Visited a spraying contractor who treats terraced fields and small plots that a tractor can't reach. They want a petrol-electric hybrid spraying quadcopter, because charging batteries at the field edge costs them half the day. We expect to build 100 a year.

What they need:
- It carries 16 L (16 kg) of spray. Droplet size must be adjustable in flight.
- It flies at least 25 minutes at full weight between fuel stops.
- On-board generation is 10 kW at 58 V, to suit their chargers and test gear. This output alone must hold a full hover, so that the reserve stays charged.
- If the engine stops, it still has 2 minutes of powered flight at full weight to land.
- For gusts, peak lift is at least 1.7 times full weight.
- Two people lift it empty: no more than 45 kg.
- Ready to fly, it stays within a 2.4 m square, the size of their landing mats. For the van it packs by hand, without tools, into 1,100 x 950 x 950 mm.
- The spray container lifts out without tools, for filling and rinsing.
- It survives a level landing at three times full weight.
- Protection is IP54. It works in dust, drizzle and spray drift, near sea level, in air up to 35 °C.
- A person standing beside it must be able to stop the engine, and keep the rotors from starting, with one control. The same control must never cut the rotors in flight.

They service their machines themselves in a farm workshop, so worn pieces should come off with hand tools.

# The design

**Ten kilowatts against sixty kilograms**

I start with the hover, because the brief fixes the power. I specify 36 kg empty. With 16 kg of spray and about 3.5 kg of fuel that makes 55.5 kg. My first sum of the pieces is nearer 38 kg before cables and hoses, so I size the lift for 60 kg, or 589 N.

Four rotors of 914 mm sweep 2.62 m². Momentum theory then asks for 589^1.5 / √(2 × 1.225 × 2.62) = 5.6 kW. With a rotor figure of merit of 0.70 and 85% for motor and controller, that becomes 9.5 kW. Pumps, atomizers and avionics add 0.35 kW, which makes 9.8 kW of the 10. Rotors of 762 mm would need 914/762 = 1.2 times the rotor power, about 11.7 kW in all, so they are out. With the rotors 865 mm from the centre, the tips sweep a square of 2,137 mm.

Each rotor hovers at 147 N. At about 3,050 rpm that asks for some 6.3 N m at 60 kg, and 5.8 N m at the specified weight. The motor is a frameless outer-rotor set of 92 x 18 mm, rated at 6 N m with a peak of 11, and it drives the hub directly. At 11 N m it lifts up to 286 N, which I take for the strength of the arms. Its steel shaft runs in two 6001 bearings.

A blade of about 0.17 kg pulls some 6.3 kN at 4,400 rpm. A plain bolt in nylon won't do for that, so each root turns on a hardened 12 mm sleeve, let into hub and strap, inside a bronze bush. On 20 x 17.6 mm that is 18 MPa. The nylon eye round the bush bears more, 50 MPa at its bore at full speed and 24 in a hover, so its fatigue and creep have to be worked out and tested before release. The blades are injection moulded in glass-filled nylon, because twist and balance must repeat. The root is too thick for one shot without voids, so it is moulded over a core of the same nylon.

**An engine that doesn't shake the tanks**

At 92% generator efficiency, 10 kW needs 10.9 kW at the crank, which is 13.9 N m at 7,500 rpm. A two-stroke of 177 cm³ gives that at 4.9 bar mean pressure. A single cylinder would be simpler. But even one 56 mm piston with ring and pin weighs 122 g, and 0.122 × 0.018 × 785² makes 1.35 kN at 125 Hz, of which a counterweight cancels only about half. I choose an opposed twin of 56 x 36 mm. The piston forces cancel, and their 18 mm offset leaves a first-order couple of about 24 N m for the four rubber isolators.

The generator's drum sits on the crankshaft's taper and serves as flywheel and starter, so there is no belt. Crank set, pistons, throttle body and generator set are bought. Crankcase, cylinders and heads are milled from 6061, with iron liners shrunk in. At 100 aircraft a year no casting tool is worth waiting for. Coolant passes two radiators under the nose arms, in the rotors' wash.

**Arms that have to pass each other**

To pack, the tail arms fold forward and the nose arms fold back, so their tubes cross. The nose arms lie 35 mm higher, but the tubes are 40 mm thick, so height alone isn't enough. I lean the nose pins 10° forward and 16° outward.

Upright pins would be simpler to machine, but thrust would then do nothing to hold the arm open. Leaning, it presses the arm onto its stop with 286 N × 0.417 m × (0.276 − 0.167) = 13 N m, against 11 N m of motor reaction. The tail pins stay upright, and there the lock bears the 11 N m. In each lock a lever's nib with 5° flanks wedges the arm against its stop, and a plunger bolts the lever. To fold, one pulls the plunger, squeezes the lever and swings the arm.

Full thrust bends a tail hinge with 286 × 0.596 = 170 N m. Forks and knuckles are therefore machined from 7075, with a hardened 10 mm pin in bronze bushes. Twist on a tail fork's foot is 121 N m, and two dowels 74 mm apart take 1.6 kN each. The arm is carbon tube of 40 x 37 mm. Where a tail tube leaves its socket it sees 132 N m on 1,680 mm³, or 78 MPa.

**Frame, legs and tanks**

Two side beams, four cross beams and a bulkhead, all 44 mm high, stand between 2 mm laminate plates routed from sheet. The spray tank drops into a well in the middle, so the centre of mass hardly moves as it empties. Its outlet is a self-closing coupling. Both tanks are rotomoulded polyethylene: hollow, seamless and cheap to tool at this number. The spray tank holds about 17 L up to the lip of its slanted filler, so 16 L goes in without spilling. Caps, ducts and clips are sintered nylon.

A landing at three times full weight puts 60 × 9.81 × 3 / 4 = 441 N on each leg. It acts 100 mm outboard of the socket, which is 44 N m. A 25 x 1.5 mm aluminium tube has 614 mm³, so it sees 72 MPa.

For the spray I weigh pressure nozzles against spinning discs. A nozzle ties droplet size to flow. A disc sets it by speed, so I hang an 85 mm disc under each tail rotor, on a 60 W motor that runs at up to 16,000 rpm.

**172 amperes, water and one red button**

The bus carries 10,000 / 58 = 172 A. In 25 mm² that is 6.9 A/mm². A 14-cell battery of 10 Ah lies in parallel for peaks and for landing. Power board, flight controller and battery share a nose bay closed by a bulkhead, gaskets and split cable inserts, with a membrane to breathe. Each arm gets one loom, with a slack loop under the hinge so that folding doesn't pull it. Without a fuse of its own a short could set a loom alight, so the power board carries an 80 A slow fuse for each. The peak of 100 A is 1.25 times its rating, which it bears for many seconds. A short of 400 A heats the 6 mm² wires by some 23 K a second, and opens the fuse in a second or two.

The red button opens two poles. One cuts ignition, injector and fuel pump. The other drops a halt line, so a broken wire also means stop. On the ground that line shuts the rotors' gate drivers. In flight each controller holds its drivers on and only reports it.

**Building and servicing it**

The frame goes together first, with boards and pumps. Then the engine is hung from below, followed by silencers and engine box. Legs and arms follow, then tanks and battery, and the propellers last. A motor lifts off with its controller's lid, and its phase plug parts as it goes. A blade comes off with the two strap bolts.

**Check against the brief**

The model below still lacks the larger rotors with their motors, and the stop button's stalk, that are asked for here. Both hold up its release.

- 16 L: met, about 17 L to the filler's lip. Adjustable droplets: provided by disc speed, to be tested.
- 25 minutes: to be tested. The fuel tank holds about 4.7 L, and at an estimated 0.95 L/kWh that is 30 minutes at 9.8 kW.
- 10 kW at 58 V: the generator's rating, to be tested on the engine. Full hover on it alone: to be tested. In standard air the sum leaves only 0.2 kW to spare, less than the doubt in the rotors' efficiency.
- 35 °C: missed at full weight. Thinner air raises the need to about 10.2 kW and cuts the generator's output to about 9.4. On such days the operator fills about 12 L. To carry 16 L it needs 1,050 mm rotors, at 9.85 × 914 / 1,050 + 0.35 = 8.9 kW, and motors wound for 75 rpm/V that hover at 7.2 N m and are rated 8, with a peak of 9.55 × 100 A / 75 = 12.7 at their controllers' limit, which ends the overload named below. That peak can outdo the thrust that presses the nose arms onto their stops, so all four locks must be checked for it. Weight and packing have to be worked out. Cooling is to be tested, and so is this hover, as it leaves only 0.5 kW of the 9.4.
- Landing reserve of 2 minutes: to be tested. A full battery gives 0.52 kWh / 9.8 kW = 3.2 minutes on paper, at 190 A. A slow fuse of 200 A would be close to that, and if it blows the craft falls, so the battery has one of 250 A. At 250 A it is empty after 10 Ah / 250 A = 144 s. In that time its 25 mm² leads warm by about 100 K even without cooling, which their silicone bears.
- Peak lift of 1.7: missed on paper with the present motors. With good rotors and 11 N m it is 4 × 286 / 589 = 1.94, but the controllers' limit allows only 9.55 × 100 A / 90 = 10.6 N m, and with the hover's figure of merit of 0.70 that gives 10.6 / 6.3 = 1.68. The larger rotors and their motors bring it to 12.7 / 7.2 = 1.76 at 60 kg, which is close enough to need a test.
- 45 kg empty: met so far, 36 kg specified, and about 40 kg by my pessimistic sum with cables and hoses. The larger rotors, their motors and the stalk must stay within the 5 kg left. The hover at 35 °C is stricter: 9.4 kW carries 60 × (9.05 / 8.57)^(2/3) = 62 kg in all, so they may add only about 2.5 kg to that sum.
- 2.4 m square: met, 2,137 mm, or 2,273 mm with the larger rotors, which leaves 127 mm for the end of the stop button's stalk. Packed size: met on the layout, about 960 x 820 x 840 mm, without tools, but open again until the larger rotors and the stalk are laid out.
- Lift-out container: met. It leaves upward after its coupling is parted.
- Landing at three times full weight: met in the leg tubes when all four legs share it, with 72 MPa against the 275 or so at which 6061-T6 yields. Leg sockets, deck and engine hangers have still to be worked out for it. A landing on one side isn't covered.
- IP54: to be tested. The motors and the generator are open to the air that cools them, so their windings are cast in resin and the motors' bearings are sealed.
- One stop control: missed, because the button sits on the engine box, over 0.8 m inside the rotors' sweep. It must move to a folding stalk that locks below and midway between the tail rotors and ends behind their tips, and is then to be tested in every state. Its hinge, lock and lead have to be worked out.
- Service with hand tools: met for blades, motors and arms. The pressed-in bushes of blades and hinges, the bearings of motors and engine, and the cylinder liners need a press. These are supplied ready fitted, in exchange units that bolt on: blade, arm tube with knuckle, motor, crankcase with crankshaft, and cylinder.

Some weak spots remain. At 60 kg the present motors hover slightly above their rated torque until some spray is gone, so the stronger ones are needed in any weather. A weaker short can still overheat a loom before its fuse opens, and a fuse that opens at peak lift drops the craft, so both are to be tested. The hook on each nose knuckle roofs the cable chamber but doesn't reach a folded tube, so it doesn't support one. It must be reshaped until it does, or cut down to a plain lid. Wear in the hinges under 170 N m is still to be tested.

design.py (build123d, millimetres) builds the pieces and their assembly, and ends with product, the parts list, where each made piece names the folder of its shop programs. Its other words: bodies: what moves as one, the first standing still; joins: how the copies of a body hold; joints: a tree, each at 0 in the pose drawn; stops: copies that meet at the end of a range; loops: pins that close a linkage; springs: their two ends; cables: drawn only; order: each copy with the way it comes from, and how far; show: about six seconds of the product at work; carries: the load of its use; yearly: how many are made in a year; spec: the ratings, loads, sizes and flows of such a product; drives: what moves each axis; tools: tool points with their payload; balances: it walks, flies, swims or balances. Part 1 of 5:

FILE: design.py
"""Petrol-electric crop-spraying quadcopter, 16 L. The engine end is the tail (-y)."""
import functools
import math

from build123d import *


# ---------------------------------------------------------------- sizes
# Layout
REACH, ARM_Z, NOSE_RISE = 865, 445, 35            # centre to rotor; height of the tail arms; the nose arms lie higher
HINGE, FOLD = 190, {-1: 120, 1: 126}
NOSE_HINGE, NOSE_DROP = 195, 10                   # the nose pins stand further out and lower
LEAN_FORWARD, LEAN_OUT = 10, 16                   # they lean so that folded arms cross, and so that thrust (13 N m about the pin) holds the open arm on its stop against the motor's reaction (11 N m)
ARM_L = REACH - HINGE * math.sqrt(2)
TUBE_D, TUBE_BORE, TUBE_END, GLUE_GAP = 40, 37, 30, 0.1
PROP_R = 457
PROP_ANGLE = {"tail left": 58, "tail right": 130, "nose left": 2, "nose right": 36}

# Frame
HALF_W, TAIL_Y, NOSE_Y, CORNER_R = 160, -310, 400, 22
BEAM_H, BEAM_W, CROSS_W, PLATE_T, BUMPER_T, BUMPER_LEG = 44, 12, 10, 2, 2, 60
DECK_Z, BELLY_Z = ARM_Z + BEAM_H / 2 + PLATE_T, ARM_Z - BEAM_H / 2 - PLATE_T
BEAM_X, BEAM_IN = HALF_W - BEAM_W / 2, HALF_W - BEAM_W
LEG_X, LEG_Y, WELL_Y = 138, 268, 128              # cross beams lie at +-LEG_Y and +-WELL_Y
BAY_Y = 373                                       # a fifth carries the battery's front
CROSS_Y, CROSS_SCREW_Z = (-LEG_Y, -WELL_Y, WELL_Y, LEG_Y, BAY_Y), 15      # the one at WELL_Y is the bulkhead that shuts the nose bay
CABLE_WAY, LINER_T = (131, 24, 22, 4.5), 0.8      # middle, width, height, corner
BULKHEAD_WAY, BULKHEAD_WEB = (28, 24, 3), 2       # width, height, corner
LOOM_LANE, THIN_LANE, HEAVY_LANE, LANE_Z, THIN_LANE_Z = 124, 131, 138, 5.5, 8.5   # where the leads pass the cross beams
PLATE_SCREW_Y = (-190, -142, 142, 190, 330)
SOCKET_SCREWS = ((BEAM_X - LEG_X, -15), (BEAM_X - LEG_X, 15), (-24, 0))
ARM_CABLE_Y, ARM_CABLE_HOLE, WEB_T, HANGER_X, POST_X = 95, 26, 3, 88, 45
WELL, WELL_R, WELL_NOTCH = (239, 233), 20, (50, -123)                 # opening for the spray tank, and its notch for the fuel strap
WELL_TRIM, WELL_LIP = 4, 7                        # a rubber edge guides the tank; its lip yields to the moulding's scatter and to the bulge of a full tank
CORNER_PLATE, CORNER_SCREW_Y = (48, 66), (-283, -253)
START_BUTTON_X, BUTTON_D, MAIN_PLUG, LEAD_HOLE, PHASE_LEAD_HOLE = 88, 12, (139, -165), 16, 24
BATTERY_WIRE, BUS_WIRE, GENERATOR_WIRE, LOOM, ENGINE_LOOM = 10, 10, 8.5, 9, 4     # silicone wire of 25, 25, 16 and 2 x 6 mm2, and a cable of five cores

# Arm fold and its lock
CHEEK_R, FORK_WALL, FORK_GAP, FORK_H, FORK_W = 25, 21, 30, 50, 90
FORK_ROWS, FORK_SEAT, FORK_DOWEL = (-37, 37), 5, (6, 16)              # two dowels take the 121 N m that twist a fork on its beam, four M6 the 129 N m that pry it off
FORK_DOWEL_HOLE = 6.03                            # the dowels are tight in the beam; an oversize reamer leaves them room in the fork for the scatter of their distance
FORK_SCREW_Z = {-1: ((-15, 15), (-15, 15)), 1: ((-19, 9), (-9, 13))}              # of each row, at the tail and at the nose
PIN_D, BUSH_D, TONGUE_H, SHOULDER, STOP_FACE = 10, 13, 28, 26, 12
LEVER_T, LEVER_PIVOT, LEVER_SWING, SLOT_FLOOR, SLOT_END, SLOT_PLAY = 12, (48, -20), 20, -13, 78, 0.04
NIB_X, NIB_TOP, WEDGE, WEAR = 18, -17.5, 5, 2     # the lever's nib, the slope of its flanks, and the degrees that it can follow as they wear
SPRING_X, SPRING_SEAT, SPRING_D, SPRING_WIRE = 64, -35, 9, 1.2
CATCH, CATCH_SEAT, CATCH_STROKE, CATCH_HOLE = (36, -19.5), (15, 13), 5, 5         # an index plunger bolts the shut lever, and can't drop in before the nib is home; its seat's distance from the middle plane and diameter
LOOM_EXIT, LOOM_DIP, TAIL_EXIT, NOSE_EXIT = (24, 13), 30, (59, 0), (68, 16)       # the loom leaves downward, and hangs under the beam when the arm is folded
TAIL_TUBE_X, NOSE_TUBE_X, SOCKET_L, TAIL_BOLT_X, NOSE_BOLT_X = 80, 95, 55, 114, 127
NECK_W, CRADLE_SCREWS = 44, ((62, 33), (80, 45))

# Motor pod: heights above the tube's axis
CLAMP_X, CLAMP_R, CLAMP_TOP, LUG_Z, LUG_W, SLIT, POD_BOLT_X = (-36, 38), 24, 23, -35, 24, 2, 16
PINCH_SCREWS, LUG_NOTCH, BOLT_RING = ((-27, -29.5), (27, -29.5)), (18, 7), (16, 1)        # the gap between the lugs, and the round seat of the cross bolt: width, depth
CASE_SCREWS = [(x, y) for x in (-27, 27) for y in (-18, 18)]
ROD_SCREWS = ((-16, 6.5), (16, 6.5))
CASE_R, CASE_L, CASE_W, CASE_WALL, CASE_TOP, GASKET_T, LID_TOP, HOOD_TOP = 47, 88, 68, 3, 42.5, 0.5, 47, 58
LID_SCREWS = [(x, s * y) for x, y in ((20, 37), (-20, 37), (5 - CASE_L, 29)) for s in (-1, 1)]
LID_SCREW_Z, GASKET_FREE, SPIGOT_D, SPIGOT_Z = 27, 0.6, 6, 40         # the lid stands on six spigots, metal to metal
HOOD_W, HOOD_KNEE, HOOD_SLOPE, HOOD_LOW, ROD_LEAD_HOLE = 53, -70, 20, 50, 10          # from its knee the hood falls toward the motor
ESC_Z, BOARD_T = 29, 1.6
ESC_OUTLINE = [(39, -18, 3), (39, 18, 3), (29, 30, 3), (-72, 30, 3), (-83, 20, 3), (-83, -20, 3), (-72, -30, 3), (29, -30, 3)]
ESC_SCREWS, ESC_HOLE = [(x, s * y) for x, y in ((12, 24), (-58, 23)) for s in (-1, 1)], 17
PHASE_PADS, SOCKET_TOP, PLUG_FLANGE = [(-43, 0), (-31, 0), (-19, 0)], 37, (2.3, 1.5)      # the phase plug's flange: width, thickness
PHASE_WIRE, PHASE_TAILS = 3.2, (34, 38, 42)       # the winding's own ends, 6 mm2 in sleeving, lie under it on these radii
PEDESTALS, PEDESTAL, PAD_T, PAD_GAP = ((-34, -8.5), (-34, 8.5)), (38, 10), 1, 0.8         # under the bridge's two rows of transistors
BUS_PADS, PIN_HOLE, BUS_SOCKET_H = [(-1, 3.6), (-1, -3.6)], 3.6, 10
ESC_WAY, ESC_WAY_D, ESC_PLUGS = (8.5, 0), 9, {"signals": (19, 0), "atomizer": (9, -10), "lamp": (8, 10)}
MOTOR_D, BELL_Z, WEB_Z, VANE_Z, BELL_TOP, VANES = 104, 48.5, 76, 79, 83, 12
STATOR_D, STACK, TOWER_D, BEARING_Z, BASE_PCD = 92, (54, 72), 36, (47.5, 65), 46
HUB_Z, HUB_DECK, HUB_TOP, HUB_PCD, PIVOT_R, ROOT_T, WASHER_T, WAVE_GAP, STRAP_T = 85, 97, 99, 31, 31, 18, 1.5, 0.7, 5
PIVOT_D, BLADE_BUSH_D, HUB_SEAT, STRAP_SEAT = 12, 20, 3, 1.5          # a blade pulls 6 kN at 4400 rpm: a steel sleeve, let into hub and strap, in a bronze bush
BLADE_Z = HUB_TOP + WASHER_T + ROOT_T / 2
STRAP_Z = BLADE_Z + ROOT_T / 2 + WASHER_T + WAVE_GAP
BLADE_FOLD, BLADE_STOWED = (-131, 136), 86
ROOT_R, EYE_T, BOSS_R = 23, 13.4, 14.5            # the eye round the bush: 50 MPa at its bore at full speed, 24 in a hover
# along the blade from its pivot, leading edge, trailing edge, pitch angle, thickness, rise
BLADE = [(12, 16.5, -16.5, 0, 10.6, 0), (27, 18, -18, 0, 10.4, 0), (48, 20, -24, 9, 9, 0.6), (80, 25, -41, 17, 7.5, 1.2), (125, 30, -52, 18, 7, 2), (175, 29, -47, 15, 6.2, 2.8),
         (230, 26, -40, 12, 5.2, 3.7), (285, 22, -34, 10, 4.3, 4.6), (340, 18, -27, 8.5, 3.4, 5.5), (385, 13, -22, 7.5, 2.6, 6.3), (412, 7, -18, 7, 2.1, 6.8), (PROP_R - PIVOT_R, -3, -14, 7, 1.8, 7)]
# Where it is thicker than one shot can be without voids, the blade is moulded over a core of the same nylon
BLADE_CORE = [(0.12, 0.88), (0.1, 0.9), (0.07, 0.84), (0.06, 0.82), (0.06, 0.8), (0.06, 0.74), (0.08, 0.62), (0.12, 0.5)]     # its part of the chord at each section
CORE_SHARE, CORE_EYE, CORE_PIP_D, CORE_PIPS = 0.42, (2 * ROOT_R - 5, 4.5), 3, ((3, 0.2), (3, 0.6), (5, 0.2), (5, 0.55), (6, 0.3))     # it stands in the mould on pips, by section and chord; pins that withdraw hold it down
CORE_STUB = (2.8, 0.6)                            # room for what is left of the core's gate, which the second shot buries: diameter, height

# Atomizer: heights from the tube's axis
ROD_D, ROD_Z, CAN_D, CAN_Z, SHROUD_D, SHROUD_T, DISC_D, DISC_Z, INLET_R, TIE_PCD = 16, (-199, -42), 50, (-259, -208), 94, 8, 85, -272, 35, 38
SPINNER_H, SPINNER_PAD_T, SPINNER_PAD_GAP = 38, 2, 1.6        # the cap reaches down to the motor, and takes its 8 W through a pad
CLIPS = {"tail left": (156, 506), "tail right": (288, 496)}

# Radiator, under the nose arm
RADIATOR_X, RADIATOR_L, RADIATOR_W, CORE_Z, DUCT_TOP, BAND_X = 381, 240, 120, (-98, -73), -37, (-85, 42)
RADIATOR_SCREWS = [(x, y) for x in (-68, 68) for y in (-52, 52)]
RADIATOR_PORTS = (-28, 28)

# Legs
LEG_D, LEG_WALL, LEG_BEND_R, SOCKET_H, LEG_BOLT_Z = 25, 1.5, 50, 42, -22
KNEE_Z, SPLAY, RAKE, ARCH_Y, ARCH_Z = 362, 16, 7, 140, 108
SLEEVE_D, SLEEVE_L, SLEEVE_AT = 33, 60, 170

# Tanks
TANK_WALL, NECK_PITCH, NECK_BEAD, NECK_PLAY = 3, 5, 1.8, 0.7
SEAL_FREE, SEAL_T = {"Fuel cap": 2, "Outlet valve": 2, "Filler cap": 2.5}, 1.6     # flat seals, free and pressed: narrow rubber rings, and foam in the wide filler
FUEL, FUEL_Y, FUEL_SIDE, FUEL_INSET, FUEL_PAD_T = (250, 178, 140), -213, 88, 40, 2
FUEL_NECK_X, FUEL_NECK_D, FUEL_NECK_H, FUEL_PORT_X, STRAP_W, WEBBING_T = 42, 35, 17, -60, 25, 1.2
FUEL_PANEL = (116, 22, 74, 1)                     # sunk panel in the long sides: width, from, to, depth
SPRAY_HALF, SPRAY_WAIST, SPRAY_DEPTH, SPRAY_TOP, SPRAY_SIDE, SPRAY_FLOOR, SPRAY_SUMP = 158, 112, 218, 117, 64, -228, -258
FILLER, FILLER_D, FILLER_BORE, OUTLET_D, OUTLET_Z = (-146, 114), 88, 66, 38, -278
HANDLE = [(-74, 100), (-62, 164, 22), (84, 156, 22), (104, 88)]

# Nose bay
CANOPY_Y, CANOPY_T, CANOPY_SEAT = 275, 2, 3
CANOPY_PLAN = [(0, -151), (95, -143), (148, -100), (183, -20), (212, 55), (186, 112), (105, 141), (0, 148)]
CANOPY_RISE = [(1, 498), (0.975, 506), (0.91, 515.5), (0.82, 526), (0.71, 537), (0.59, 547), (0.47, 555), (0.36, 560.5), (0.28, 563)]
BAY_SCREWS = [(s * x, y) for x, y in ((100, 205), (118, 325)) for s in (-1, 1)]
BATTERY, BATTERY_Y, BATTERY_PAD_T, BATTERY_SOCKET = (190, 92, 94), (LEG_Y + BAY_Y) / 2, 5, (29, 62)
PDB, PDB_T, PDB_Y, PDB_Z = (170, 100), 2, 200, BELLY_Z + PLATE_T + 6
PDB_SCREWS = [(x, y) for x in (-79, 79) for y in (-44, 44)] + [(11, 44), (-9, -35)]
PDB_PLUGS = {"tail left": (-85, -16), "tail right": (85, -16), "nose left": (-85, 16), "nose right": (85, 16), "generator plus": (-62, -38), "generator minus": (-62, 38),
             "battery plus": (62, -38), "battery minus": (62, 38), "engine": (-28, -42), "controller": (12, -42), "battery": (36, 32),
             "radar": (-36, 32), "altimeter": (-40, 42), "left pump": (-22, 42), "camera": (0, 42), "right pump": (22, 42), "meter": (40, 42)}
TERMINALS, TERMINAL_H = ("generator plus", "generator minus", "battery plus", "battery minus"), 9.5
PRESS_PINS, PRESS_HOLE = [(2.54 * i, 2.54 * j) for i in range(-2, 3) for j in range(-2, 3)], 1.5     # of a press-fit terminal
ARM_FUSE, ARM_FUSES = (30, 12, 10), [(x, y) for x in (-48, 48) for y in (-16, 16)]      # each beside its arm's plug
FC_PLUGS = {"power": (0, -17), "satellite": (9, 18), "radio": (-9, 18)}
FC, FC_SCREWS, DAMPER_H = (56, 46), [(x, y) for x in (-23, 23) for y in (-18, 18)], 14
PUMP_X, PUMP_Y, PUMP_SCREWS, FOOT_T = 66, 202, [(x, y) for x in (-31, 31) for y in (-20, 20)], 5
INLET_Y, SUCTION_Z, SUCTION_HOSE, SUCTION_SEAT, METER_HALF, ELBOW_R = -54, -44, 12, 14, 18, 7     # the meter's outlets and the pumps' inlets lie on one line
SATELLITE_X, SATELLITE_Y, SATELLITE = 126, 296, (40, 11)              # two antennas give the heading: a compass would lie in the field of the bus
METER_SCREWS, RADIO_AT, ANTENNA_AT = ((-24, 8), (24, -8)), (-122, 310), (-116, 312)
RECTIFIER_Y, RECTIFIER_SCREWS = -198, [(x, y) for x in (-62, 62) for y in (-36, 36)]
MANIFOLD, MANIFOLD_PORTS, MANIFOLD_Z, BARB_L = (-44, -16, 23), (-15, 15), -18, 20   # under the generator controller's cold plate: from x, to x, half width
SENSOR_SCREWS, CAMERA_AT, ALTIMETER_AT, METER_AT = ((-14, 0), (14, 0)), (0, 384), (0, 284), (0, PUMP_Y + INLET_Y)

# Engine: 56 x 36 opposed twin, 177 cm3, 10.9 kW at 7500 rpm, so that it carries a hover with full tanks by itself; from the middle of the crankshaft
ENGINE_Y, ENGINE_Z = -205, 266
BORE, THROW, ROD_L, OFFSET, CRANK_ANGLE = 56, 18, 68, 9, 60
CRANK_PIN_D, BIG_END_D, GUDGEON_L = 16, 22, 48
LINER_D, LINER_X, LINER_GRIP = 59, 44, 0.09
CASE_HALF, CASE_H, CHAMBER_R, CHAMBER_H, CRANK_SEAT = 42, 52, 33, 28, 34.97                   # the seat grips its C3 bearing up to 90 C, and retaining compound beyond
BARREL, DECK_X, HEAD_GASKET_T, HEAD_GAP, HEAD_T, STUD = 80, 106, 0.5, 0.2, 20, 31
FIRE_RING_D, O_RING, O_GROOVE = 59.5, (73, 1.5), (2.1, 0.95)          # all the studs' pull lies on a narrow copper ring; an O-ring holds the coolant
HEAD_SENSOR, PLUG_REACH, PORT, DOME = (-26, 0), 12.7, (14, 34, 5), (43, 7)
STUDS = [(a, b) for a in (-STUD, STUD) for b in (-STUD, STUD)]
JACKET, WATER_R, PORT_X = (31, 35.5), 29.5, 77
# Loop scavenging: a transfer duct on each side of the exhaust port aims its jet back at the far wall, and up
TRANSFER, TRANSFER_TOP, TRANSFER_AT, TRANSFER_AIM, TRANSFER_RISE = (23, 8, 3), 78, (11, 25.5), 30, 15
DUCT_BACK, DUCT_CORNER, DUCT_STEP, DUCT_FRONT = (18, 4.8), 4.2, 3.5, 11
RAMP_DEEP, RAMP_ANGLE, RAMP_OFFSET = 0.3, 14, 3.5  # the chamfer that leads the ring over a port's edge, deepest in the middle
SPLIT_SCREW, DOWELS, REED_SCREW = (24, 35), ((-12, 37.5), (12, 37.5)), (14, 25)
REED_WINDOW, REED_PORT, THROTTLE_BORE = (14, 17), (1.5, 11.5, 13), 24         # the crankcase's window: half width, half height; a petal's port: from, to, half height
MOUNT_SCREWS, CARRIER_DOWELS = [(x, y) for x in (-16, 16) for y in (-27, 27)], ((0, -30), (0, 30))     # the screws lie under the stator's holes
ENGINE_PLATE_T, ISOLATOR_H = 5, 20
PLATE_TOP = CASE_H + ENGINE_PLATE_T
HANGERS = [(x, y - ENGINE_Y) for x in (-HANGER_X, HANGER_X) for y in (-LEG_Y, -WELL_Y)]
DRUM_D, DRUM_Z, DRUM_WEB, GEN_STACK = 138, (69, 111), 104, (70, 98)
TRIGGER, TRIGGER_Z, ADVANCE, SENSOR_R, SENSOR_GAP = (5, 3), 103, 30, 82, 1.5    # a magnet in the drum passes the Hall sensor ADVANCE degrees before top dead centre
LEAD_CLAMP_AT, LEAD_CLAMP_H, LEAD_CLAMP_SCREWS = (75, -36), 11, ((0, -17), (0, 17))
TAPER_Z, TAPER_D, TAPER_L, TAPER, DRUM_HUB_D, KEYWAY = GEN_STACK[1] + 1, 17, 15, 1 / 5, 28, (4, 9.6)    # the drum is the flywheel: it sits on a taper of 1:5
SILENCER, SILENCER_X, SILENCER_Z, SILENCER_BOLT, OUTLET_PIPE_Z = 45, 68, (-81, 41), (64, 20), -58
FLANGE_X, FLANGE_H, FLANGE_T, EXHAUST_GASKET_T = (55, 88.5), 56, 5, 1
INTAKE, INTAKE_RISE, THROTTLE_Z, SERVO_DROP, HORN_L, THROTTLE_SWING = (-64, 3), 30, 22, 40, 12, 80
HOSE_EYE, STAY_T = (-71, 37), 1.5
FUEL_PUMP_AT, HOLDER_X, WING_X = (-92, 96), 46, 112
WING_SCREWS = ((0, -22), (0, 22))
BOX, BOX_Y, BOX_Z, BOX_WALL, BOX_LID_T = (172, 80, 40), 18, -118, 2, 3
BOX_SCREWS = [(x, y) for x in (-81, 81) for y in (-35, 35)]
ECU, ECU_SCREWS = (140, 50), [(x, y) for x in (-52, 52) for y in (-19, 19)]
ECU_Y, ECU_Z, BOX_BUTTONS, BOX_HOLE, BOX_SCREW_Z = 7, 10, ((-13, 17), (13, 17)), (40, 26), 3
BOX_LEADS = {-1: ("supply", "left head", "ignition", "crank sensor", "fuel pump", "starter"), 1: ("injector", "servo", "level probe", "coolant pump", "right head")}     # the thick one first
ECU_SERIES = {"ignition": "XH", "fuel pump": "XH", "coolant pump": "XH", "stop": "XH", "starter": "GH"}     # these sockets take none of the other leads, which end in JST PH
ECU_PLUGS = {name: (12 * k - 60, 0.7 * (name in ECU_SERIES)) for k, name in enumerate(("left head", "supply", "ignition", "crank sensor", "fuel pump", "starter", "servo", "injector", "level probe", "coolant pump", "right head"))}
ECU_PLUGS |= {"stop": (-13, -19), "start": (13, -19)}

PITCH = {3: 0.5, 4: 0.7, 5: 0.8, 6: 1, 8: 1.25, 10: 1.5}
CLEAR = {3: 3.4, 4: 4.5, 5: 5.5, 6: 6.6, 8: 8.5}
X, Y, Z = Vector(1, 0, 0), Vector(0, 1, 0), Vector(0, 0, 1)
CUT, KEEP = Mode.SUBTRACT, Mode.INTERSECT
FRONT = Plane((0, 0, 0), X, -Y)                   # sketch x, z; its offsets run along -y


# ---------------------------------------------------------------- features
def polar(r, angle):
    return r * math.cos(math.radians(angle)), r * math.sin(math.radians(angle))


def ring_of(pcd, count, start=45):
    return [polar(pcd / 2, start + 360 * k / count) for k in range(count)]


def at_z(points, z):
    return [(x, y, z) for x, y in points]


def moved(points, dx, dy):
    return [(x + dx, y + dy) for x, y in points]


def bent(points, radii, closed=False):
    """A wire through points, with its corners rounded."""
    points, ends, arcs = [Vector(p) for p in points], [], []
    for k, (p, r) in enumerate(zip(points, radii)):
        if not r:
            ends.append((p, p))
            continue
        u, v = (points[k - 1] - p).normalized(), (points[(k + 1) % len(points)] - p).normalized()
        half = math.acos(u.dot(v)) / 2
        ends.append((p + u * (r / math.tan(half)), p + v * (r / math.tan(half))))
        arcs.append(Edge.make_three_point_arc(ends[-1][0], p + (u + v).normalized() * (r / math.sin(half) - r), ends[-1][1]))
    lines = [Edge.make_line(a[1], b[0]) for a, b in zip(ends, ends[1:] + ends[:1] * closed) if (a[1] - b[0]).length > 1e-5]
    return Wire.combine(lines + arcs)[0]


def outline(points):
    """A face from corners (x, y) or (x, y, radius)."""
    return Face(bent([p[:2] for p in points], [p[2] if len(p) > 2 else 0 for p in points], closed=True))


def prism(shape, a, b, plane=Plane.XY, mode=Mode.ADD):
    """Extrudes corners or a sketch from a to b along the plane's normal."""
    extrude(plane.offset(a) * (outline(shape) if isinstance(shape, list) else shape), b - a, dir=plane.z_dir, mode=mode)


def rectangle(x0, x1, y0, y1, r=0):
    return [(x0, y0, r), (x1, y0, r), (x1, y1, r), (x0, y1, r)]


def block(x0, x1, y0, y1, z0, z1, r=0, plane=Plane.XY, mode=Mode.ADD):
    prism(rectangle(x0, x1, y0, y1, r), z0, z1, plane, mode)


def turned(profile, axis=Axis.Z, mode=Mode.ADD):
    """Revolves corners (radius, height)."""
    across = Y if axis.direction.X else X
    revolve(Plane(axis.position, across, across.cross(axis.direction)) * outline(profile), axis, mode=mode)


def rods(points, along, d, length, mode=Mode.ADD):
    with Locations(*[Plane(p, z_dir=along) for p in points]):
        Cylinder(d / 2, length, align=(Align.CENTER, Align.CENTER, Align.MIN), mode=mode)


def holes(points, along, d, depth):
    rods(points, along, d, depth, CUT)


def tapped(points, along, d, depth):
    """Blind threads, with the tap drill three pitches deeper."""
    holes(points, along, d, depth)
    holes(points, along, round(d - PITCH[d], 1), depth + 3 * PITCH[d])


def lead_in(points, along, d, size=0.5):
    with Locations(*[Plane(p, z_dir=along) for p in points]):
        Cone(d / 2 + size, d / 2, size, align=(Align.CENTER, Align.CENTER, Align.MIN), mode=CUT)


def sleeve(d, bore, z0, z1):
    with BuildPart() as p:
        turned(rectangle(bore / 2, d / 2, z0, z1))
    return p.part


def other_hand(part, about=Plane.XZ):
    with BuildPart() as p:
        add(part)
        mirror(about=about, mode=Mode.REPLACE)
    return p.part


def threads(points, along, d, depth, male=False, pitch=None):
    return [{"male": male, "d": d, "pitch": pitch or PITCH[d], "from": list(p), "to": list(Vector(p) + Vector(along) * depth)} for p in points]


# ---------------------------------------------------------------- frame
def pin_frame(sx, sy):
    """The place of a fork: z along its pin, x away from the frame."""
    side = Rot(0, 0, 0 if sx > 0 else 180)
    if sy < 0:
        return Pos(sx * HINGE, -HINGE, ARM_Z) * side
    return Pos(sx * NOSE_HINGE, NOSE_HINGE, ARM_Z - NOSE_DROP) * Rot(-LEAN_FORWARD, 0, 0) * side * Rot(0, LEAN_OUT, 0)


def fork_foot(sy):
    """In a fork's frame: the middle of the face that lies on the side beam; x points out of the beam."""
    hinge, lean = (NOSE_HINGE, LEAN_OUT) if sy > 0 else (HINGE, 0)
    return Pos((HALF_W - hinge) / math.cos(math.radians(lean)), 0, 0) * Rot(0, -lean, 0)


def fork_screws(sy):
    """On a fork's foot."""
    return [Vector(0, y, z) for y, heights in zip(FORK_ROWS, FORK_SCREW_Z[sy]) for z in heights]


def fork_dowels(sy):
    return [Vector(0, y, sum(heights) / 2) for y, heights in zip(FORK_ROWS, FORK_SCREW_Z[sy])]


def on_side_beam(pattern):
    """Where both forks' screws or dowels meet the right side beam: y, z."""
    places = [(pin_frame(1, sy) * fork_foot(sy) * Pos(p)).position for sy in (-1, 1) for p in pattern(sy)]
    return [(p.Y, p.Z - ARM_Z) for p in places]


def socket_screws():
    return [(sx * (LEG_X + x), sy * LEG_Y + y) for sx in (-1, 1) for sy in (-1, 1) for x, y in SOCKET_SCREWS]


BELLY_SCREWS = [(s * BEAM_X, y) for s in (-1, 1) for y in PLATE_SCREW_Y]
CORNER_SCREWS = [(s * BEAM_X, y) for s in (-1, 1) for y in CORNER_SCREW_Y]
DECK_SCREWS = BELLY_SCREWS + [(s * BEAM_X, LEG_Y + SOCKET_SCREWS[1][1]) for s in (-1, 1)]
HANGER_POSTS = moved(HANGERS, 0, ENGINE_Y)
BAY_FLOOR_SCREWS = [(s * HANGER_X, y) for s in (-1, 1) for y in CROSS_Y[2:]]
CANOPY_POSTS, BULKHEAD_SCREWS = ([(-POST_X, y), (POST_X, y)] for y in (LEG_Y, WELL_Y))
PLUG_SCREWS = moved(((0, -17), (0, 17)), *MAIN_PLUG)
GENERATOR_LEAD = (110, ENGINE_Y + LEAD_CLAMP_AT[1])
ENGINE_LEAD, PUMP_LEAD, SENSOR_LEAD = BELLY_LEADS = (-108, -160), (0, 253), (-116, 345)
PUMP_LEADS = {"right pump": (4.5, 0, 3), "altimeter": (0, 4.5, 3), "left pump": (-4.5, 0, 3), "meter": (0, 0, 3)}     # place in the sealing insert, and diameter
SENSOR_LEADS = {"camera": (-2, 2, 3), "video": (3, -2, 2.5)}
VENT_AT, VENT_HOLE = (70, 388), 8


@functools.cache
def make_right_side_beam():
    h = BEAM_H / 2
    with BuildPart() as p:
        block(BEAM_IN, HALF_W, TAIL_Y + CORNER_R, NOSE_Y - CORNER_R, -h, h)
        for y0, y1 in ((TAIL_Y, TAIL_Y + BUMPER_LEG + 1), (NOSE_Y - BUMPER_LEG - 1, NOSE_Y)):      # rebates for the bumpers
            block(HALF_W - BUMPER_T, HALF_W, y0, y1, -h, h, mode=CUT)
        for y0, y1 in ((-118, -3), (3, 118), (291, 323)):                                          # pockets
            block(y0, y1, 4 - h, h - 4, BEAM_IN, HALF_W - WEB_T, 6, Plane.YZ, CUT)
        holes([(BEAM_IN, s * ARM_CABLE_Y, 0) for s in (-1, 1)], X, ARM_CABLE_HOLE, BEAM_W)     # lets an arm's plug through
        holes([(BEAM_IN, y, z) for y, z in on_side_beam(fork_screws)], X, 6, BEAM_W)
        holes([(BEAM_IN, y, z) for y, z in on_side_beam(fork_dowels)], X, FORK_DOWEL[0], BEAM_W)
        holes([(BEAM_IN, y, s * CROSS_SCREW_Z) for y in CROSS_Y for s in (-1, 1)], X, CLEAR[4], BEAM_W)
        tapped([(x, y, h) for x, y in DECK_SCREWS + CORNER_SCREWS if x > 0], -Z, 4, 10)
        tapped([(x, y, -h) for x, y in BELLY_SCREWS + socket_screws() if x == BEAM_X], Z, 4, 11)
    return p.part


def make_left_side_beam():
    return other_hand(make_right_side_beam(), Plane.YZ)


def cable_way(grow, x=0):
    _, w, h, r = CABLE_WAY
    return rectangle(x - w / 2 - grow, x + w / 2 + grow, -h / 2 - grow, h / 2 + grow, r + grow)


def make_cable_way_liner():
    with BuildPart() as p:
        prism(cable_way(LINER_T + 0.1), -CROSS_W / 2, CROSS_W / 2, FRONT)
        prism(cable_way(2), CROSS_W / 2, CROSS_W / 2 + 1, FRONT)
        prism(cable_way(0), -CROSS_W, CROSS_W, FRONT, CUT)
    return p.part


def cross_bar():
    h = BEAM_H / 2
    block(-BEAM_IN, BEAM_IN, -CROSS_W / 2, CROSS_W / 2, -h, h)
    for s in (-1, 1):
        tapped([(s * BEAM_IN, 0, t * CROSS_SCREW_Z) for t in (-1, 1)], X * -s, 4, 10)
        tapped([(s * HANGER_X, 0, -h)], Z, 5, 12)


def make_cross_beam():
    h = BEAM_H / 2
    with BuildPart() as p:
        cross_bar()
        for s in (-1, 1):
            block(s * 4, s * 79, 6 - h, h - 6, -CROSS_W, CROSS_W, 6, FRONT, CUT)
            prism(cable_way(LINER_T, s * CABLE_WAY[0]), -CROSS_W, CROSS_W, FRONT, CUT)
            tapped([(s * (LEG_X + SOCKET_SCREWS[2][0]), 0, -h)], Z, 4, 11)
            holes([(s * POST_X, 0, h)], -Z, 4, 7)
    return p.part


def bulkhead_way(grow, x=0):
    w, h, r = BULKHEAD_WAY
    return rectangle(x - w / 2 - grow, x + w / 2 + grow, -h / 2 - grow, h / 2 + grow, r + grow)


def make_bulkhead():                              # its flat face looks at the spray tank
    h = BEAM_H / 2
    with BuildPart() as p:
        cross_bar()
        for x0, x1 in ((-POST_X + 5, POST_X - 5), (-POST_X - 5, 6 - HANGER_X), (POST_X + 5, HANGER_X - 6)):
            block(x0, x1, 4 - h, h - 4, -CROSS_W, CROSS_W / 2 - BULKHEAD_WEB, 6, FRONT, CUT)
        for s in (-1, 1):
            prism(bulkhead_way(0, s * CABLE_WAY[0]), -CROSS_W, CROSS_W, FRONT, CUT)
            tapped([(s * POST_X, 0, h)], -Z, 4, 10)
    return p.part


def make_bulkhead_seal(sx):                       # slit to each hole, so that it goes round leads that have their plugs on
    leads = [(x, s * LANE_Z, d) for x, d in ((LOOM_LANE, LOOM), (HEAVY_LANE, BATTERY_WIRE if sx > 0 else BUS_WIRE)) for s in (-1, 1)]
    with BuildPart() as p:
        prism(bulkhead_way(0.6), -CROSS_W / 2, CROSS_W / 2, FRONT)
        prism(bulkhead_way(2), CROSS_W / 2, CROSS_W / 2 + 1.5, FRONT)
        for x, z, d in leads + [(THIN_LANE, THIN_LANE_Z, ENGINE_LOOM)] * (sx < 0):
            holes([(sx * (x - CABLE_WAY[0]), -CROSS_W, z)], Y, d, 2 * CROSS_W)
    return p.part


def frame_plate():
    block(-HALF_W, HALF_W, TAIL_Y, NOSE_Y, 0, PLATE_T, CORNER_R)
    block(-WELL[0] / 2, WELL[0] / 2, -WELL[1] / 2, WELL[1] / 2, 0, PLATE_T, WELL_R, mode=CUT)
    block(-WELL_NOTCH[0] / 2, WELL_NOTCH[0] / 2, WELL_NOTCH[1], 0, 0, PLATE_T, 4, mode=CUT)


def make_deck():
    with BuildPart() as p:
        frame_plate()
        block(-SPRAY_WAIST - 9, SPRAY_WAIST + 9, -WELL[1] / 2, WELL[1] / 2, 0, PLATE_T, 8, mode=CUT)
        block(-88, 88, 180, 260, 0, PLATE_T, 4, mode=CUT)                                          # hatch over the boards
        block(BATTERY[0] / 2 - 5, BATTERY[0] / 2 + 19, BATTERY_Y + BATTERY_SOCKET[0] - 26, BATTERY_Y + BATTERY_SOCKET[0] + 16, 0, PLATE_T, 4, mode=CUT)
        block(-BATTERY[0] / 2 - 5, BATTERY[0] / 2 + 5, BATTERY_Y - BATTERY[1] / 2 - 1, BATTERY_Y + BATTERY[1] / 2 + 4, 0, PLATE_T, 4, mode=CUT)
        holes(at_z(DECK_SCREWS + BULKHEAD_SCREWS + CORNER_SCREWS + CANOPY_POSTS, 0), Z, CLEAR[4], PLATE_T)
        holes(at_z(PLUG_SCREWS, 0), Z, CLEAR[3], PLATE_T)
        holes(at_z(BAY_SCREWS, 0), Z, CLINCH[3][0], PLATE_T)
        block(MAIN_PLUG[0] - 6.5, MAIN_PLUG[0] + 6.5, MAIN_PLUG[1] - 12.5, MAIN_PLUG[1] + 12.5, 0, PLATE_T, 3, mode=CUT)
    return p.part


def make_corner_plate():
    """The right one; the left is the same, turned over."""
    x, y = HALF_W - CORNER_PLATE[0], TAIL_Y + CORNER_PLATE[1]
    with BuildPart() as p:
        prism([(x, TAIL_Y, 10), (HALF_W, TAIL_Y, CORNER_R), (HALF_W, y, 4), (HALF_W - 16, y, 8), (x, TAIL_Y + 24, 10)], 0, PLATE_T)
        holes([(BEAM_X, y, 0) for y in CORNER_SCREW_Y], Z, CLEAR[4], PLATE_T)
    return p.part


def well_outline(inset):
    a, b = WELL[0] / 2 - inset, WELL[1] / 2 - inset
    return rectangle(-a, a, -b, b, WELL_R - inset)


def make_well_trim():
    with BuildPart() as p:
        prism(well_outline(0), -2, PLATE_T)
        prism(well_outline(-3), PLATE_T, PLATE_T + 3)
        prism(well_outline(WELL_TRIM), -1, PLATE_T + 3, mode=CUT)
        prism(well_outline(WELL_LIP), -2, -1, mode=CUT)
        chamfer(p.faces().sort_by(Axis.Z)[-1].inner_wires()[0].edges(), 2.5)
    return p.part


# What hangs under the belly plate. Pumps and flow meter are screwed from below, into nuts in the plate
PUMP_NUTS, METER_NUTS = [p for s in (-1, 1) for p in moved(PUMP_SCREWS, s * PUMP_X, PUMP_Y)], moved(METER_SCREWS, *METER_AT)
BELLY_SENSOR_SCREWS = [p for at in (CAMERA_AT, ALTIMETER_AT) for p in moved(SENSOR_SCREWS, *at)]
CLINCH = {3: (4.2, 6.3, 1.5), 4: (5.4, 7.9, 2)}   # shank, body, height
STRAP_SLOT = (3, 16, 2.5)                         # half width, half length, corner
STRAP_SLOT_X = BATTERY[0] / 2 + STRAP_SLOT[0]


def make_belly():
    with BuildPart() as p:
        frame_plate()
        holes(at_z(BELLY_SCREWS + socket_screws() + moved(RECTIFIER_SCREWS, 0, RECTIFIER_Y), 0), Z, CLEAR[4], PLATE_T)
        holes(at_z(HANGER_POSTS + BAY_FLOOR_SCREWS, 0), Z, CLEAR[5], PLATE_T)
        x0, x1, half = MANIFOLD                   # the generator controller's water ports reach through
        block(x0 - BARB_L - 2, x1 + 2, RECTIFIER_Y - half - 2, RECTIFIER_Y + half + 2, 0, PLATE_T, 4, mode=CUT)
        holes(at_z(BELLY_SENSOR_SCREWS + moved(PDB_SCREWS, 0, PDB_Y), 0), Z, CLEAR[3], PLATE_T)
        holes(at_z(PUMP_NUTS, 0), Z, CLINCH[4][0], PLATE_T)
        holes(at_z(METER_NUTS, 0), Z, CLINCH[3][0], PLATE_T)
        holes(at_z([ANTENNA_AT], 0), Z, 7, PLATE_T)
        holes(at_z([GENERATOR_LEAD], 0), Z, PHASE_LEAD_HOLE, PLATE_T)
        holes(at_z(BELLY_LEADS, 0), Z, LEAD_HOLE, PLATE_T)
        holes(at_z([VENT_AT], 0), Z, VENT_HOLE, PLATE_T)
        for s in (-1, 1):                                                                          # slots for the battery strap
            prism(strap_slot(0, s * STRAP_SLOT_X, BATTERY_Y), 0, PLATE_T, mode=CUT)
    return p.part


def strap_slot(grow, x=0, y=0):
    a, b, r = (size + grow for size in STRAP_SLOT)
    return rectangle(x - a, x + a, y - b, y + b, r)


def make_strap_seal():                            # fills the slot beside the strap
    with BuildPart() as p:
        prism(strap_slot(0.6), -PLATE_T, 0)
        prism(strap_slot(2), 0, 2)
        block(-10, WEBBING_T - STRAP_SLOT[0], -STRAP_W / 2, STRAP_W / 2, -PLATE_T, 2, mode=CUT)
    return p.part


def make_bay_vent():
    r = VENT_HOLE / 2
    with BuildPart() as p:
        turned([(0, 3, 0), (r + 3, 3, 1), (r + 3, 0), (r + 0.3, 0), (r + 0.3, -3), (r - 0.3, -4), (2, -4), (2, 1.5), (0, 1.5)])
    return p.part


TAIL_SCREWS, NOSE_SCREWS = -LEG_Y - TAIL_Y, NOSE_Y - BAY_Y


def bumper(screws):
    """A strip bent round the frame's end, which lies at y = 0."""
    a, t, r = HALF_W, BUMPER_T, CORNER_R
    prism([(-a, BUMPER_LEG), (-a, 0, r), (a, 0, r), (a, BUMPER_LEG), (a - t, BUMPER_LEG), (a - t, t, r - t), (t - a, t, r - t), (t - a, BUMPER_LEG)], -BEAM_H / 2, BEAM_H / 2)
    holes([(-a, screws, s * CROSS_SCREW_Z) for s in (-1, 1)], X, CLEAR[4], 2 * a)


def make_tail_bumper():
    with BuildPart() as p:
        bumper(TAIL_SCREWS)
        holes([(START_BUTTON_X, 0, 2)], Y, BUTTON_D + 0.3, BUMPER_T)
    return p.part


def make_nose_bumper():
    with BuildPart() as p:
        bumper(NOSE_SCREWS)
        holes([(x, 0, z) for x, z in SENSOR_SCREWS], Y, CLEAR[3], BUMPER_T)
        holes([(0, 0, 0)], Y, 8, BUMPER_T)
    return p.part


# ---------------------------------------------------------------- legs
def make_leg_socket():
    with BuildPart() as p:
        (ax, ay), (bx, by), (cx, cy) = SOCKET_SCREWS
        prism([(ax + 6, ay - 7, 6), (bx + 6, by + 7, 6), (-6, by + 7, 12), (cx - 6, 6, 6), (cx - 6, -6, 6), (-6, ay - 7, 12)], -4, 0)
        with BuildSketch(Plane.XY.offset(-SOCKET_H)):
            Circle(16.5)
            Rectangle(40, 31, mode=KEEP)
        extrude(amount=SOCKET_H - 4)
        holes([(0, 0, -SOCKET_H)], Z, LEG_D + 0.2, SOCKET_H - 4)
        lead_in([(0, 0, -SOCKET_H)], Z, LEG_D + 0.2)
        holes(at_z(SOCKET_SCREWS, 0), -Z, CLEAR[4], 4)
        holes([(0, -20, LEG_BOLT_Z)], Y, CLEAR[5], 40)
    return p.part


def leg_path():
    """Corners of the right leg frame: down from the socket, round the foot, over the arch and back up."""
    down = Vector(math.tan(math.radians(SPLAY)), -math.tan(math.radians(RAKE)), -1)
    knee = Vector(LEG_X, -LEG_Y, KNEE_Z)
    arch = Vector(LEG_X + down.X * (KNEE_Z - ARCH_Z), -ARCH_Y, ARCH_Z)
    low, high = -150, 0
    for _ in range(40):                           # the foot's bend just touches the floor
        foot = knee + down * (KNEE_Z - (low + high) / 2)
        u, v = (knee - foot).normalized(), (arch - foot).normalized()
        centre = foot + (u + v).normalized() * (LEG_BEND_R / math.sin(math.acos(u.dot(v)) / 2))
        if centre.Z - LEG_BEND_R * math.cos(math.radians(SPLAY)) > LEG_D / 2:
            high = foot.Z
        else:
            low = foot.Z
    half = [Vector(LEG_X, -LEG_Y, BELLY_Z - 4), knee, foot, arch]
    return half + [Vector(p.X, -p.Y, p.Z) for p in half[::-1]]


def make_leg_frame():
    points = leg_path()
    path = bent(points, [0] + [LEG_BEND_R] * 6 + [0])
    with BuildPart() as p:
        with BuildSketch(Plane.XY.offset(points[0].Z)):
            with Locations((LEG_X, -LEG_Y)):
                Circle(LEG_D / 2)
                Circle(LEG_D / 2 - LEG_WALL, mode=CUT)
        sweep(path=path)
        holes([(LEG_X, s * LEG_Y - 15, BELLY_Z + LEG_BOLT_Z) for s in (-1, 1)], Y, CLEAR[5], 30)
    return p.part


def make_leg_sleeve():
    return sleeve(SLEEVE_D, LEG_D, 0, SLEEVE_L)


# ---------------------------------------------------------------- arm fold
def wedge_flank(side):
    """In the tongue's frame: the plane of a flank of the nib, which narrows upward; its z points out of the lever."""
    return Plane((0, side * LEVER_T / 2, -FORK_H / 2), X, (0, side * math.cos(math.radians(WEDGE)), math.sin(math.radians(WEDGE))))


WEDGE_NOTCH = Rot(0, 0, 45) * Pos(0, -LEVER_T / 2, -FORK_H / 2) * Rot(-WEDGE, 0, 0)


@functools.cache
def fork(sy):
    """For an arm that folds clockwise, seen from above."""
    foot, a, r, back = fork_foot(sy), FORK_W / 2, CHEEK_R, -2 * CHEEK_R
    face = Plane(foot * Plane.YZ.location)
    with BuildPart() as p:
        prism([(back, -a), (-FORK_WALL, -a, 2), (-FORK_WALL, -r, 6.5), (r, -r, r), (r, r, r), (-FORK_WALL, r, 6.5), (-FORK_WALL, a, 2), (back, a)], -FORK_H / 2, FORK_H / 2)
        block(-FORK_W, FORK_W, -FORK_H, FORK_H, back, 0, 0, face, CUT)
        block(-FORK_WALL, r, -a, a, -FORK_GAP / 2, FORK_GAP / 2, mode=CUT)
        # Two notches for the lock lever. The sloping flank of the first wedges the open arm against its stop; the second holds it folded
        floor, half = NIB_X - 2.5, LEVER_T / 2
        block(floor, 32, 1.5 - half, half + 0.3, -FORK_H / 2, -FORK_GAP / 2, 2.5, Plane.XY.rotated((0, 0, 45)), CUT)
        block(floor, 32, 0, half, -1, (FORK_H - FORK_GAP) / 2 + 1, 2.5, Plane(WEDGE_NOTCH), CUT)
        block(floor, 32, -half - 0.2, half + 0.2, -FORK_H / 2, -FORK_GAP / 2, 2.5, Plane.XY.rotated((0, 0, 45 - FOLD[sy])), CUT)
        holes([(0, 0, -FORK_H / 2)], Z, PIN_D, FORK_H)
        lead_in([(0, 0, FORK_H / 2)], -Z, PIN_D)
        screws, dowels = ([(foot * Pos(q)).position for q in pattern(sy)] for pattern in (fork_screws, fork_dowels))
        holes(screws, face.z_dir, CLEAR[6], FORK_SEAT)
        holes([q + face.z_dir * FORK_SEAT for q in screws], face.z_dir, 11, FORK_WALL)
        holes(dowels, face.z_dir, FORK_DOWEL_HOLE, FORK_WALL)
        lead_in(dowels, face.z_dir, FORK_DOWEL_HOLE)
    return p.part


def make_fork():
    return fork(-1)


def make_mirrored_fork():
    return other_hand(fork(-1))


def make_nose_fork():
    return fork(1)


def make_mirrored_nose_fork():
    return other_hand(fork(1))


PIN_GROUND = 9.97                                 # full thrust bends the hinge with 170 N m: a hardened pin in bronze
FOLD_PIN = [(0, 28), (7.5, 28), (8, 27.5), (8, 25), (4.7, 25), (4.7, 23.5), (PIN_GROUND / 2, 23.5), (PIN_GROUND / 2, -24.2), (4.5, -24.7), (3.2, -24.7), (3.2, -27.5), (4, -27.5), (4, -35.2), (3.2, -36), (0, -36)]


def make_fold_pin():
    with BuildPart() as p:
        turned(FOLD_PIN)
        block(-10, 10, 6.5, 10, 25, 28, mode=CUT)                                                  # spanner flats, 13 across
        block(-10, 10, -10, -6.5, 25, 28, mode=CUT)
    return p.part


FOLD_BUSH = [(5.03, 0.95), (10, 0.95), (10, 0), (6.52, 0), (6.52, -11.5), (6.2, -12), (5.03, -12)]


def make_fold_bush():
    with BuildPart() as p:
        turned(FOLD_BUSH)
    return p.part


def stop_face(normal, way, radius, length):
    """A flat that touches a circle where it faces `normal`: its two ends."""
    (x, y), (dx, dy) = polar(radius, normal), polar(length, normal + way * 90)
    return (x, y), (x + dx, y + dy)


def tongue_outline(fold):
    """Round about the pin, with a face that butts on the fork when open and one when folded."""
    a, b = stop_face(225, 1, FORK_WALL, STOP_FACE)
    c, d = stop_face(225 - fold, -1, FORK_WALL, STOP_FACE)
    corner = polar(FORK_WALL / math.cos(math.radians(fold / 2)), 225 - fold / 2)
    return [(SHOULDER + 1, -40), (SHOULDER + 1, 40), (SHOULDER, 40), (SHOULDER, d[1], 6.5), d, (*corner, FORK_WALL), b, (SHOULDER, b[1], 6.5), (SHOULDER, -40)]


def catch_place(side):
    """In the tongue's frame: the plunger's seat, on the side away from the fold; z points out."""
    return Plane((CATCH[0], side * CATCH_SEAT[0], CATCH[1]), X, Y * side)

def tongue_waste(sy):
    """For an arm that folds anticlockwise."""
    catch = catch_place(-1)
    with BuildPart() as p:
        block(-60, SHOULDER, -60, 60, -60, 70)
        prism(tongue_outline(FOLD[sy]), -TONGUE_H / 2, TONGUE_H / 2, mode=CUT)
        rods([(0, 0, -TONGUE_H / 2)], Z, BUSH_D, TONGUE_H)
        block(SHOULDER - 8, SLOT_END, -LEVER_T / 2 - SLOT_PLAY, LEVER_T / 2 + SLOT_PLAY, -60, SLOT_FLOOR, 4.2)
        rods([(SPRING_X, 0, SLOT_FLOOR)], Z, SPRING_D + 0.5, 1)
        rods([(LEVER_PIVOT[0], -40, LEVER_PIVOT[1])], Y, 4, 80)
        rods([catch.origin], catch.z_dir, CATCH_SEAT[1], 20)
        rods([catch.origin], -catch.z_dir, 6, CATCH_SEAT[0])
    return p.part


LOOM_BORE_X = TAIL_EXIT[0] - LOOM_EXIT[0] / 2 - 2
TAIL_SLEEVE = [(0, -22), (28, -22), (28, 37), (26.5, 38.5), (26.5, 92), (22.5, 123), (22.5, TAIL_TUBE_X + SOCKET_L), (20.55, TAIL_TUBE_X + SOCKET_L), (20.05, TAIL_TUBE_X + SOCKET_L - 0.5),
               (20.05, TAIL_TUBE_X), (9, TAIL_TUBE_X), (9, LOOM_BORE_X), (0, LOOM_BORE_X)]
BOLT_SEAT = 22.5


def loom_exit(x, z):
    """The slot by which the loom leaves a knuckle; z points outward and down."""
    return Plane((x, 0, z), X, (0, *polar(1, -LOOM_DIP)))


def loom_slot(grow=0):
    a, b = LOOM_EXIT[0] / 2 + grow, LOOM_EXIT[1] / 2 + grow
    return rectangle(-a, a, -b, b, b - 0.5)


def make_loom_liner():
    with BuildPart() as p:
        prism(loom_slot(0.1), 19, 29.5)
        prism(loom_slot(1), 29.5, 30.5)
        prism(loom_slot(-1), 19, 30.5, mode=CUT)
    return p.part


@functools.cache
def make_right_tail_knuckle():
    with BuildPart() as p:
        turned(TAIL_SLEEVE, Axis.X)
        add(tongue_waste(-1), mode=CUT)
        prism(loom_slot(), 0, 30, loom_exit(*TAIL_EXIT), CUT)
        holes([(LEVER_PIVOT[0], 15, LEVER_PIVOT[1])], Y, 8, 20)
        holes([(TAIL_BOLT_X, 0, -30)], Z, CLEAR[4], 60)
        for s in (-1, 1):
            holes([(TAIL_BOLT_X, 0, s * BOLT_SEAT)], Z * s, 10, 10)
    return p.part


def make_left_tail_knuckle():
    return other_hand(make_right_tail_knuckle())


def arm_frames(sx, sy):
    """Places of an arm, of its fork, and of its tongue."""
    pin = pin_frame(sx, sy)
    return Pos(sx * HINGE, sy * HINGE, ARM_Z) * Rot(0, 0, math.degrees(math.atan2(sy, sx))), pin, pin * Rot(0, 0, 45 * sx * sy)


def nose_tongue(sx):
    arm, _, tongue = arm_frames(sx, 1)
    return arm.inverse() * tongue


NECK_R, NECK_END = 23.5, NOSE_TUBE_X + SOCKET_L
# The neck reaches down far enough to carry the lock square to its leaning pin
GOOSENECK = [(-21, -22), (28, -52), (70, -52, 12), (102, NOSE_RISE - NECK_R, 20), (NECK_END, NOSE_RISE - NECK_R), (NECK_END, NOSE_RISE + NECK_R), (84, NOSE_RISE + NECK_R, 20), (24, 24, 20), (-21, 24)]
NECK_ROUND, CHAMBER_X = 108, (53, 89)


def gooseneck():
    """The nose knuckle before its tongue is cut."""
    with BuildPart() as p:
        prism(GOOSENECK, -NECK_W / 2, NECK_W / 2, FRONT)
        turned(rectangle(NECK_R, 40, NECK_ROUND, NECK_END), Axis((0, 0, NOSE_RISE), X), CUT)
        block(*CHAMBER_X, -16, 16, 4, 70, 8.5, mode=CUT)                                           # cable chamber
        holes([(NECK_END, 0, NOSE_RISE)], -X, TUBE_D + GLUE_GAP, SOCKET_L)
        lead_in([(NECK_END, 0, NOSE_RISE)], -X, TUBE_D + GLUE_GAP)
        holes([(NOSE_TUBE_X, 0, NOSE_RISE)], -X, 24, 14)
        holes([(NOSE_BOLT_X, -30, NOSE_RISE)], Y, CLEAR[4], 60)
        holes([(x, -30, z) for x, z in CRADLE_SCREWS], Y, 4, 60)
    return p.part


@functools.cache
def make_left_nose_knuckle():
    waste = nose_tongue(-1) * tongue_waste(1)
    with BuildPart() as p:
        add(gooseneck())
        add(waste, mode=CUT)
        prism(loom_slot(), 8, 32, loom_exit(*NOSE_EXIT), CUT)
    return p.part


def make_right_nose_knuckle():
    return other_hand(make_left_nose_knuckle())


def make_cradle():
    """The hook on the nose knuckle; it also roofs the cable chamber."""
    a = NECK_W / 2
    with BuildPart() as p:
        prism([(45, 22), (40, 53, 6), (91, 107, 14), (150, 102, 20), (163, 98, 3), (160, 88, 4), (148, 91, 10), (87, 91, 16), (87, 60, 12), (104, 60), (104, 54, 3), (84, 36, 8), (58, 22, 8)], -a - 2.5, a + 2.5, FRONT)
        prism([(-a - 2.5, 0), (a + 2.5, 0), (a + 2.5, 60, 10), (11, 88, 10), (11, 110), (-11, 110), (-11, 88, 10), (-a - 2.5, 60, 10)], 0, 170, Plane.YZ, KEEP)
        prism(GOOSENECK, -a - 0.1, a + 0.1, FRONT, CUT)
        holes([(x, -30, z) for x, z in CRADLE_SCREWS], Y, CLEAR[4], 60)
    return p.part


def make_lock_lever():
    """Sketched in the tongue's x, z about its own pivot. Its roof has a face for each end of its swing; shut, it rests on its wedge before the roof meets."""
    px, pz = LEVER_PIVOT
    roof, seat, tip, top, root = SLOT_FLOOR - pz, SPRING_SEAT - pz, NIB_X - px, NIB_TOP - pz, SHOULDER - px
    _, shut = stop_face(90 + WEAR, 1, roof, 17)
    _, squeezed = stop_face(90 - LEVER_SWING, -1, roof, 6)
    ridge = (*polar(roof / math.cos(math.radians((LEVER_SWING + WEAR) / 2)), 90 + (WEAR - LEVER_SWING) / 2), roof)
    with BuildPart() as p:
        prism([(tip, top, 0.5), (root + 2, top, 2.2), shut, ridge, squeezed, (7.5, seat + 1.5, 2.2), (22, seat + 1.5, 0.8), (24, -24, 6), (45, -24.5, 2), (45, -29.5, 2), (12, -29.5, 16), (-10, -11, 12), (tip, -8, 2)],
              -LEVER_T / 2, LEVER_T / 2, FRONT)
        for side in (-1, 1):
            block(tip - 1, root, -20, 20, 0, 2, 0, Plane(Pos(0, 0, -pz) * wedge_flank(side).location), CUT)
        holes([(0, -LEVER_T, 0)], Y, 4.1, 2 * LEVER_T)
        holes([(CATCH[0] - px, -LEVER_T, CATCH[1] - pz)], Y, CATCH_HOLE, 2 * LEVER_T)
        holes([(SPRING_X - px, 0, seat)], Z, SPRING_D + 0.5, 5)
    return p.part


SPRING_L = SLOT_FLOOR + 1 - SPRING_SEAT


def make_lock_spring():
    return sleeve(SPRING_D, SPRING_D - 2 * SPRING_WIRE, 0, SPRING_L)


CATCH_THREAD, CATCH_TOP, CATCH_COLLAR = 8.5, 10, (1, 3)


def make_catch_body():                            # M6
    low, high = CATCH_COLLAR
    with BuildPart() as p:
        turned([(0, -CATCH_THREAD), (3, -CATCH_THREAD), (3, 0), (3.8, 0), (3.8, CATCH_TOP), (0, CATCH_TOP)])
        hexagon(8, 0, 7)
        holes([(0, 0, -CATCH_THREAD)], Z, 4.06, CATCH_THREAD + CATCH_TOP)
        holes([(0, 0, low)], Z, 5.6, high - low + CATCH_STROKE)
    return p.part


def make_catch_pin():
    (low, high), tip = CATCH_COLLAR, 0.2 - CATCH_THREAD - CATCH_STROKE
    with BuildPart() as p:
        turned([(0, tip), (1.7, tip), (2, tip + 0.3), (2, low), (2.7, low), (2.7, high), (2, high), (2, CATCH_TOP), (4, CATCH_TOP), (4, 15, 2), (6, 17, 1), (6, 20, 1.5), (0, 20)])
    return p.part


def arm_tube(start, bolt_x, bolt_way):
    """Along x from the fold pin."""
    turned(rectangle(TUBE_BORE / 2, TUBE_D / 2, start, ARM_L + TUBE_END), Axis.X)
    holes([Vector(bolt_x, 0, 0) - bolt_way * 30], bolt_way, CLEAR[4], 60)
    holes([(ARM_L + POD_BOLT_X, -30, 0)], Y, CLEAR[4], 60)
    holes([(ARM_L, 0, 0)], Z, ESC_HOLE, 30)


def make_tail_arm_tube():
    with BuildPart() as p:
        arm_tube(TAIL_TUBE_X, TAIL_BOLT_X, Z)
        holes([(ARM_L, 0, 0)], -Z, ROD_LEAD_HOLE, 30)
    return p.part


def make_nose_arm_tube():
    with BuildPart() as p:
        arm_tube(NOSE_TUBE_X, NOSE_BOLT_X, Y)
    return p.part


def make_hose_clip():
    with BuildPart() as p:
        with BuildSketch(Plane.YZ.offset(-3)):
            Circle(TUBE_D / 2 + 1.6)
            with Locations((0, -27)):
                Rectangle(7, 12)
            with Locations((0, -33)):
                Circle(6.2)
                Circle(4.4, mode=CUT)
            Circle(TUBE_D / 2 + 0.05, mode=CUT)
        extrude(amount=6)
    return p.part


# ---------------------------------------------------------------- motor pod; +x points away from the frame
def make_pod_clamp():
    (x0, x1), a = CLAMP_X, LUG_W / 2
    with BuildPart() as p:
        with BuildSketch(Plane.YZ.offset(x0)) as s:
            Circle(CLAMP_R)
            add(outline([(-CLAMP_R, 0), (CLAMP_R, 0), (CLAMP_R, CLAMP_TOP, 3), (-CLAMP_R, CLAMP_TOP, 3)]))
            add(outline(rectangle(-a, a, LUG_Z, 0, 1.5)))
            add(outline(rectangle(-a, a, CLAMP_TOP, CLAMP_R + 1)), mode=CUT)
            fillet([v for v in s.vertices() if abs(abs(v.X) - a) < 0.01 and -25 < v.Y < -15], 5.5)
            Circle(TUBE_D / 2, mode=CUT)
        extrude(amount=x1 - x0)
        lead_in([(x0, 0, 0)], X, TUBE_D)
        block(x0, x1, -SLIT / 2, SLIT / 2, LUG_Z, -TUBE_D / 2 + 2, mode=CUT)
        holes([(x, 0, z) for x, z in PINCH_SCREWS], -Y, CLEAR[4], a)
        holes([(x, 0, z) for x, z in PINCH_SCREWS], Y, 4, a)
        block(-LUG_NOTCH[0] / 2, LUG_NOTCH[0] / 2, -a, a, LUG_Z, LUG_Z + LUG_NOTCH[1], mode=CUT)
        holes([(POD_BOLT_X, -30, 0)], Y, CLEAR[4], 60)
        for side in (-1, 1):
            holes([(POD_BOLT_X, side * CLAMP_R, 0)], Y * -side, *BOLT_RING)
        tapped(at_z(CASE_SCREWS, CLAMP_TOP), -Z, 4, 6.5)
        tapped(at_z(ROD_SCREWS, LUG_Z), Z, 4, 8)
        holes([(0, 0, 0)], Z, ESC_HOLE, 30)
        holes([(0, 0, 0)], -Z, ROD_LEAD_HOLE, 40)
    return p.part


def make_lamp_lens():
    """Plugs the clamp's outer end; z runs along the arm."""
    with BuildPart() as p:
        turned([(19.9, TUBE_END - CLAMP_X[1]), (19.9, 0), (22.5, 0), (22.5, 5, 4), (14, 13, 12), (0, 13), (0, 11), (13, 11, 10), (18, 5, 3), (18, TUBE_END - CLAMP_X[1])])
    return p.part


def make_arm_lamp():
    with BuildPart() as p:
        turned([(0, -6), (17.9, -6), (17.9, -4), (5, -4), (5, 1, 3), (0, 1)])
    return p.part
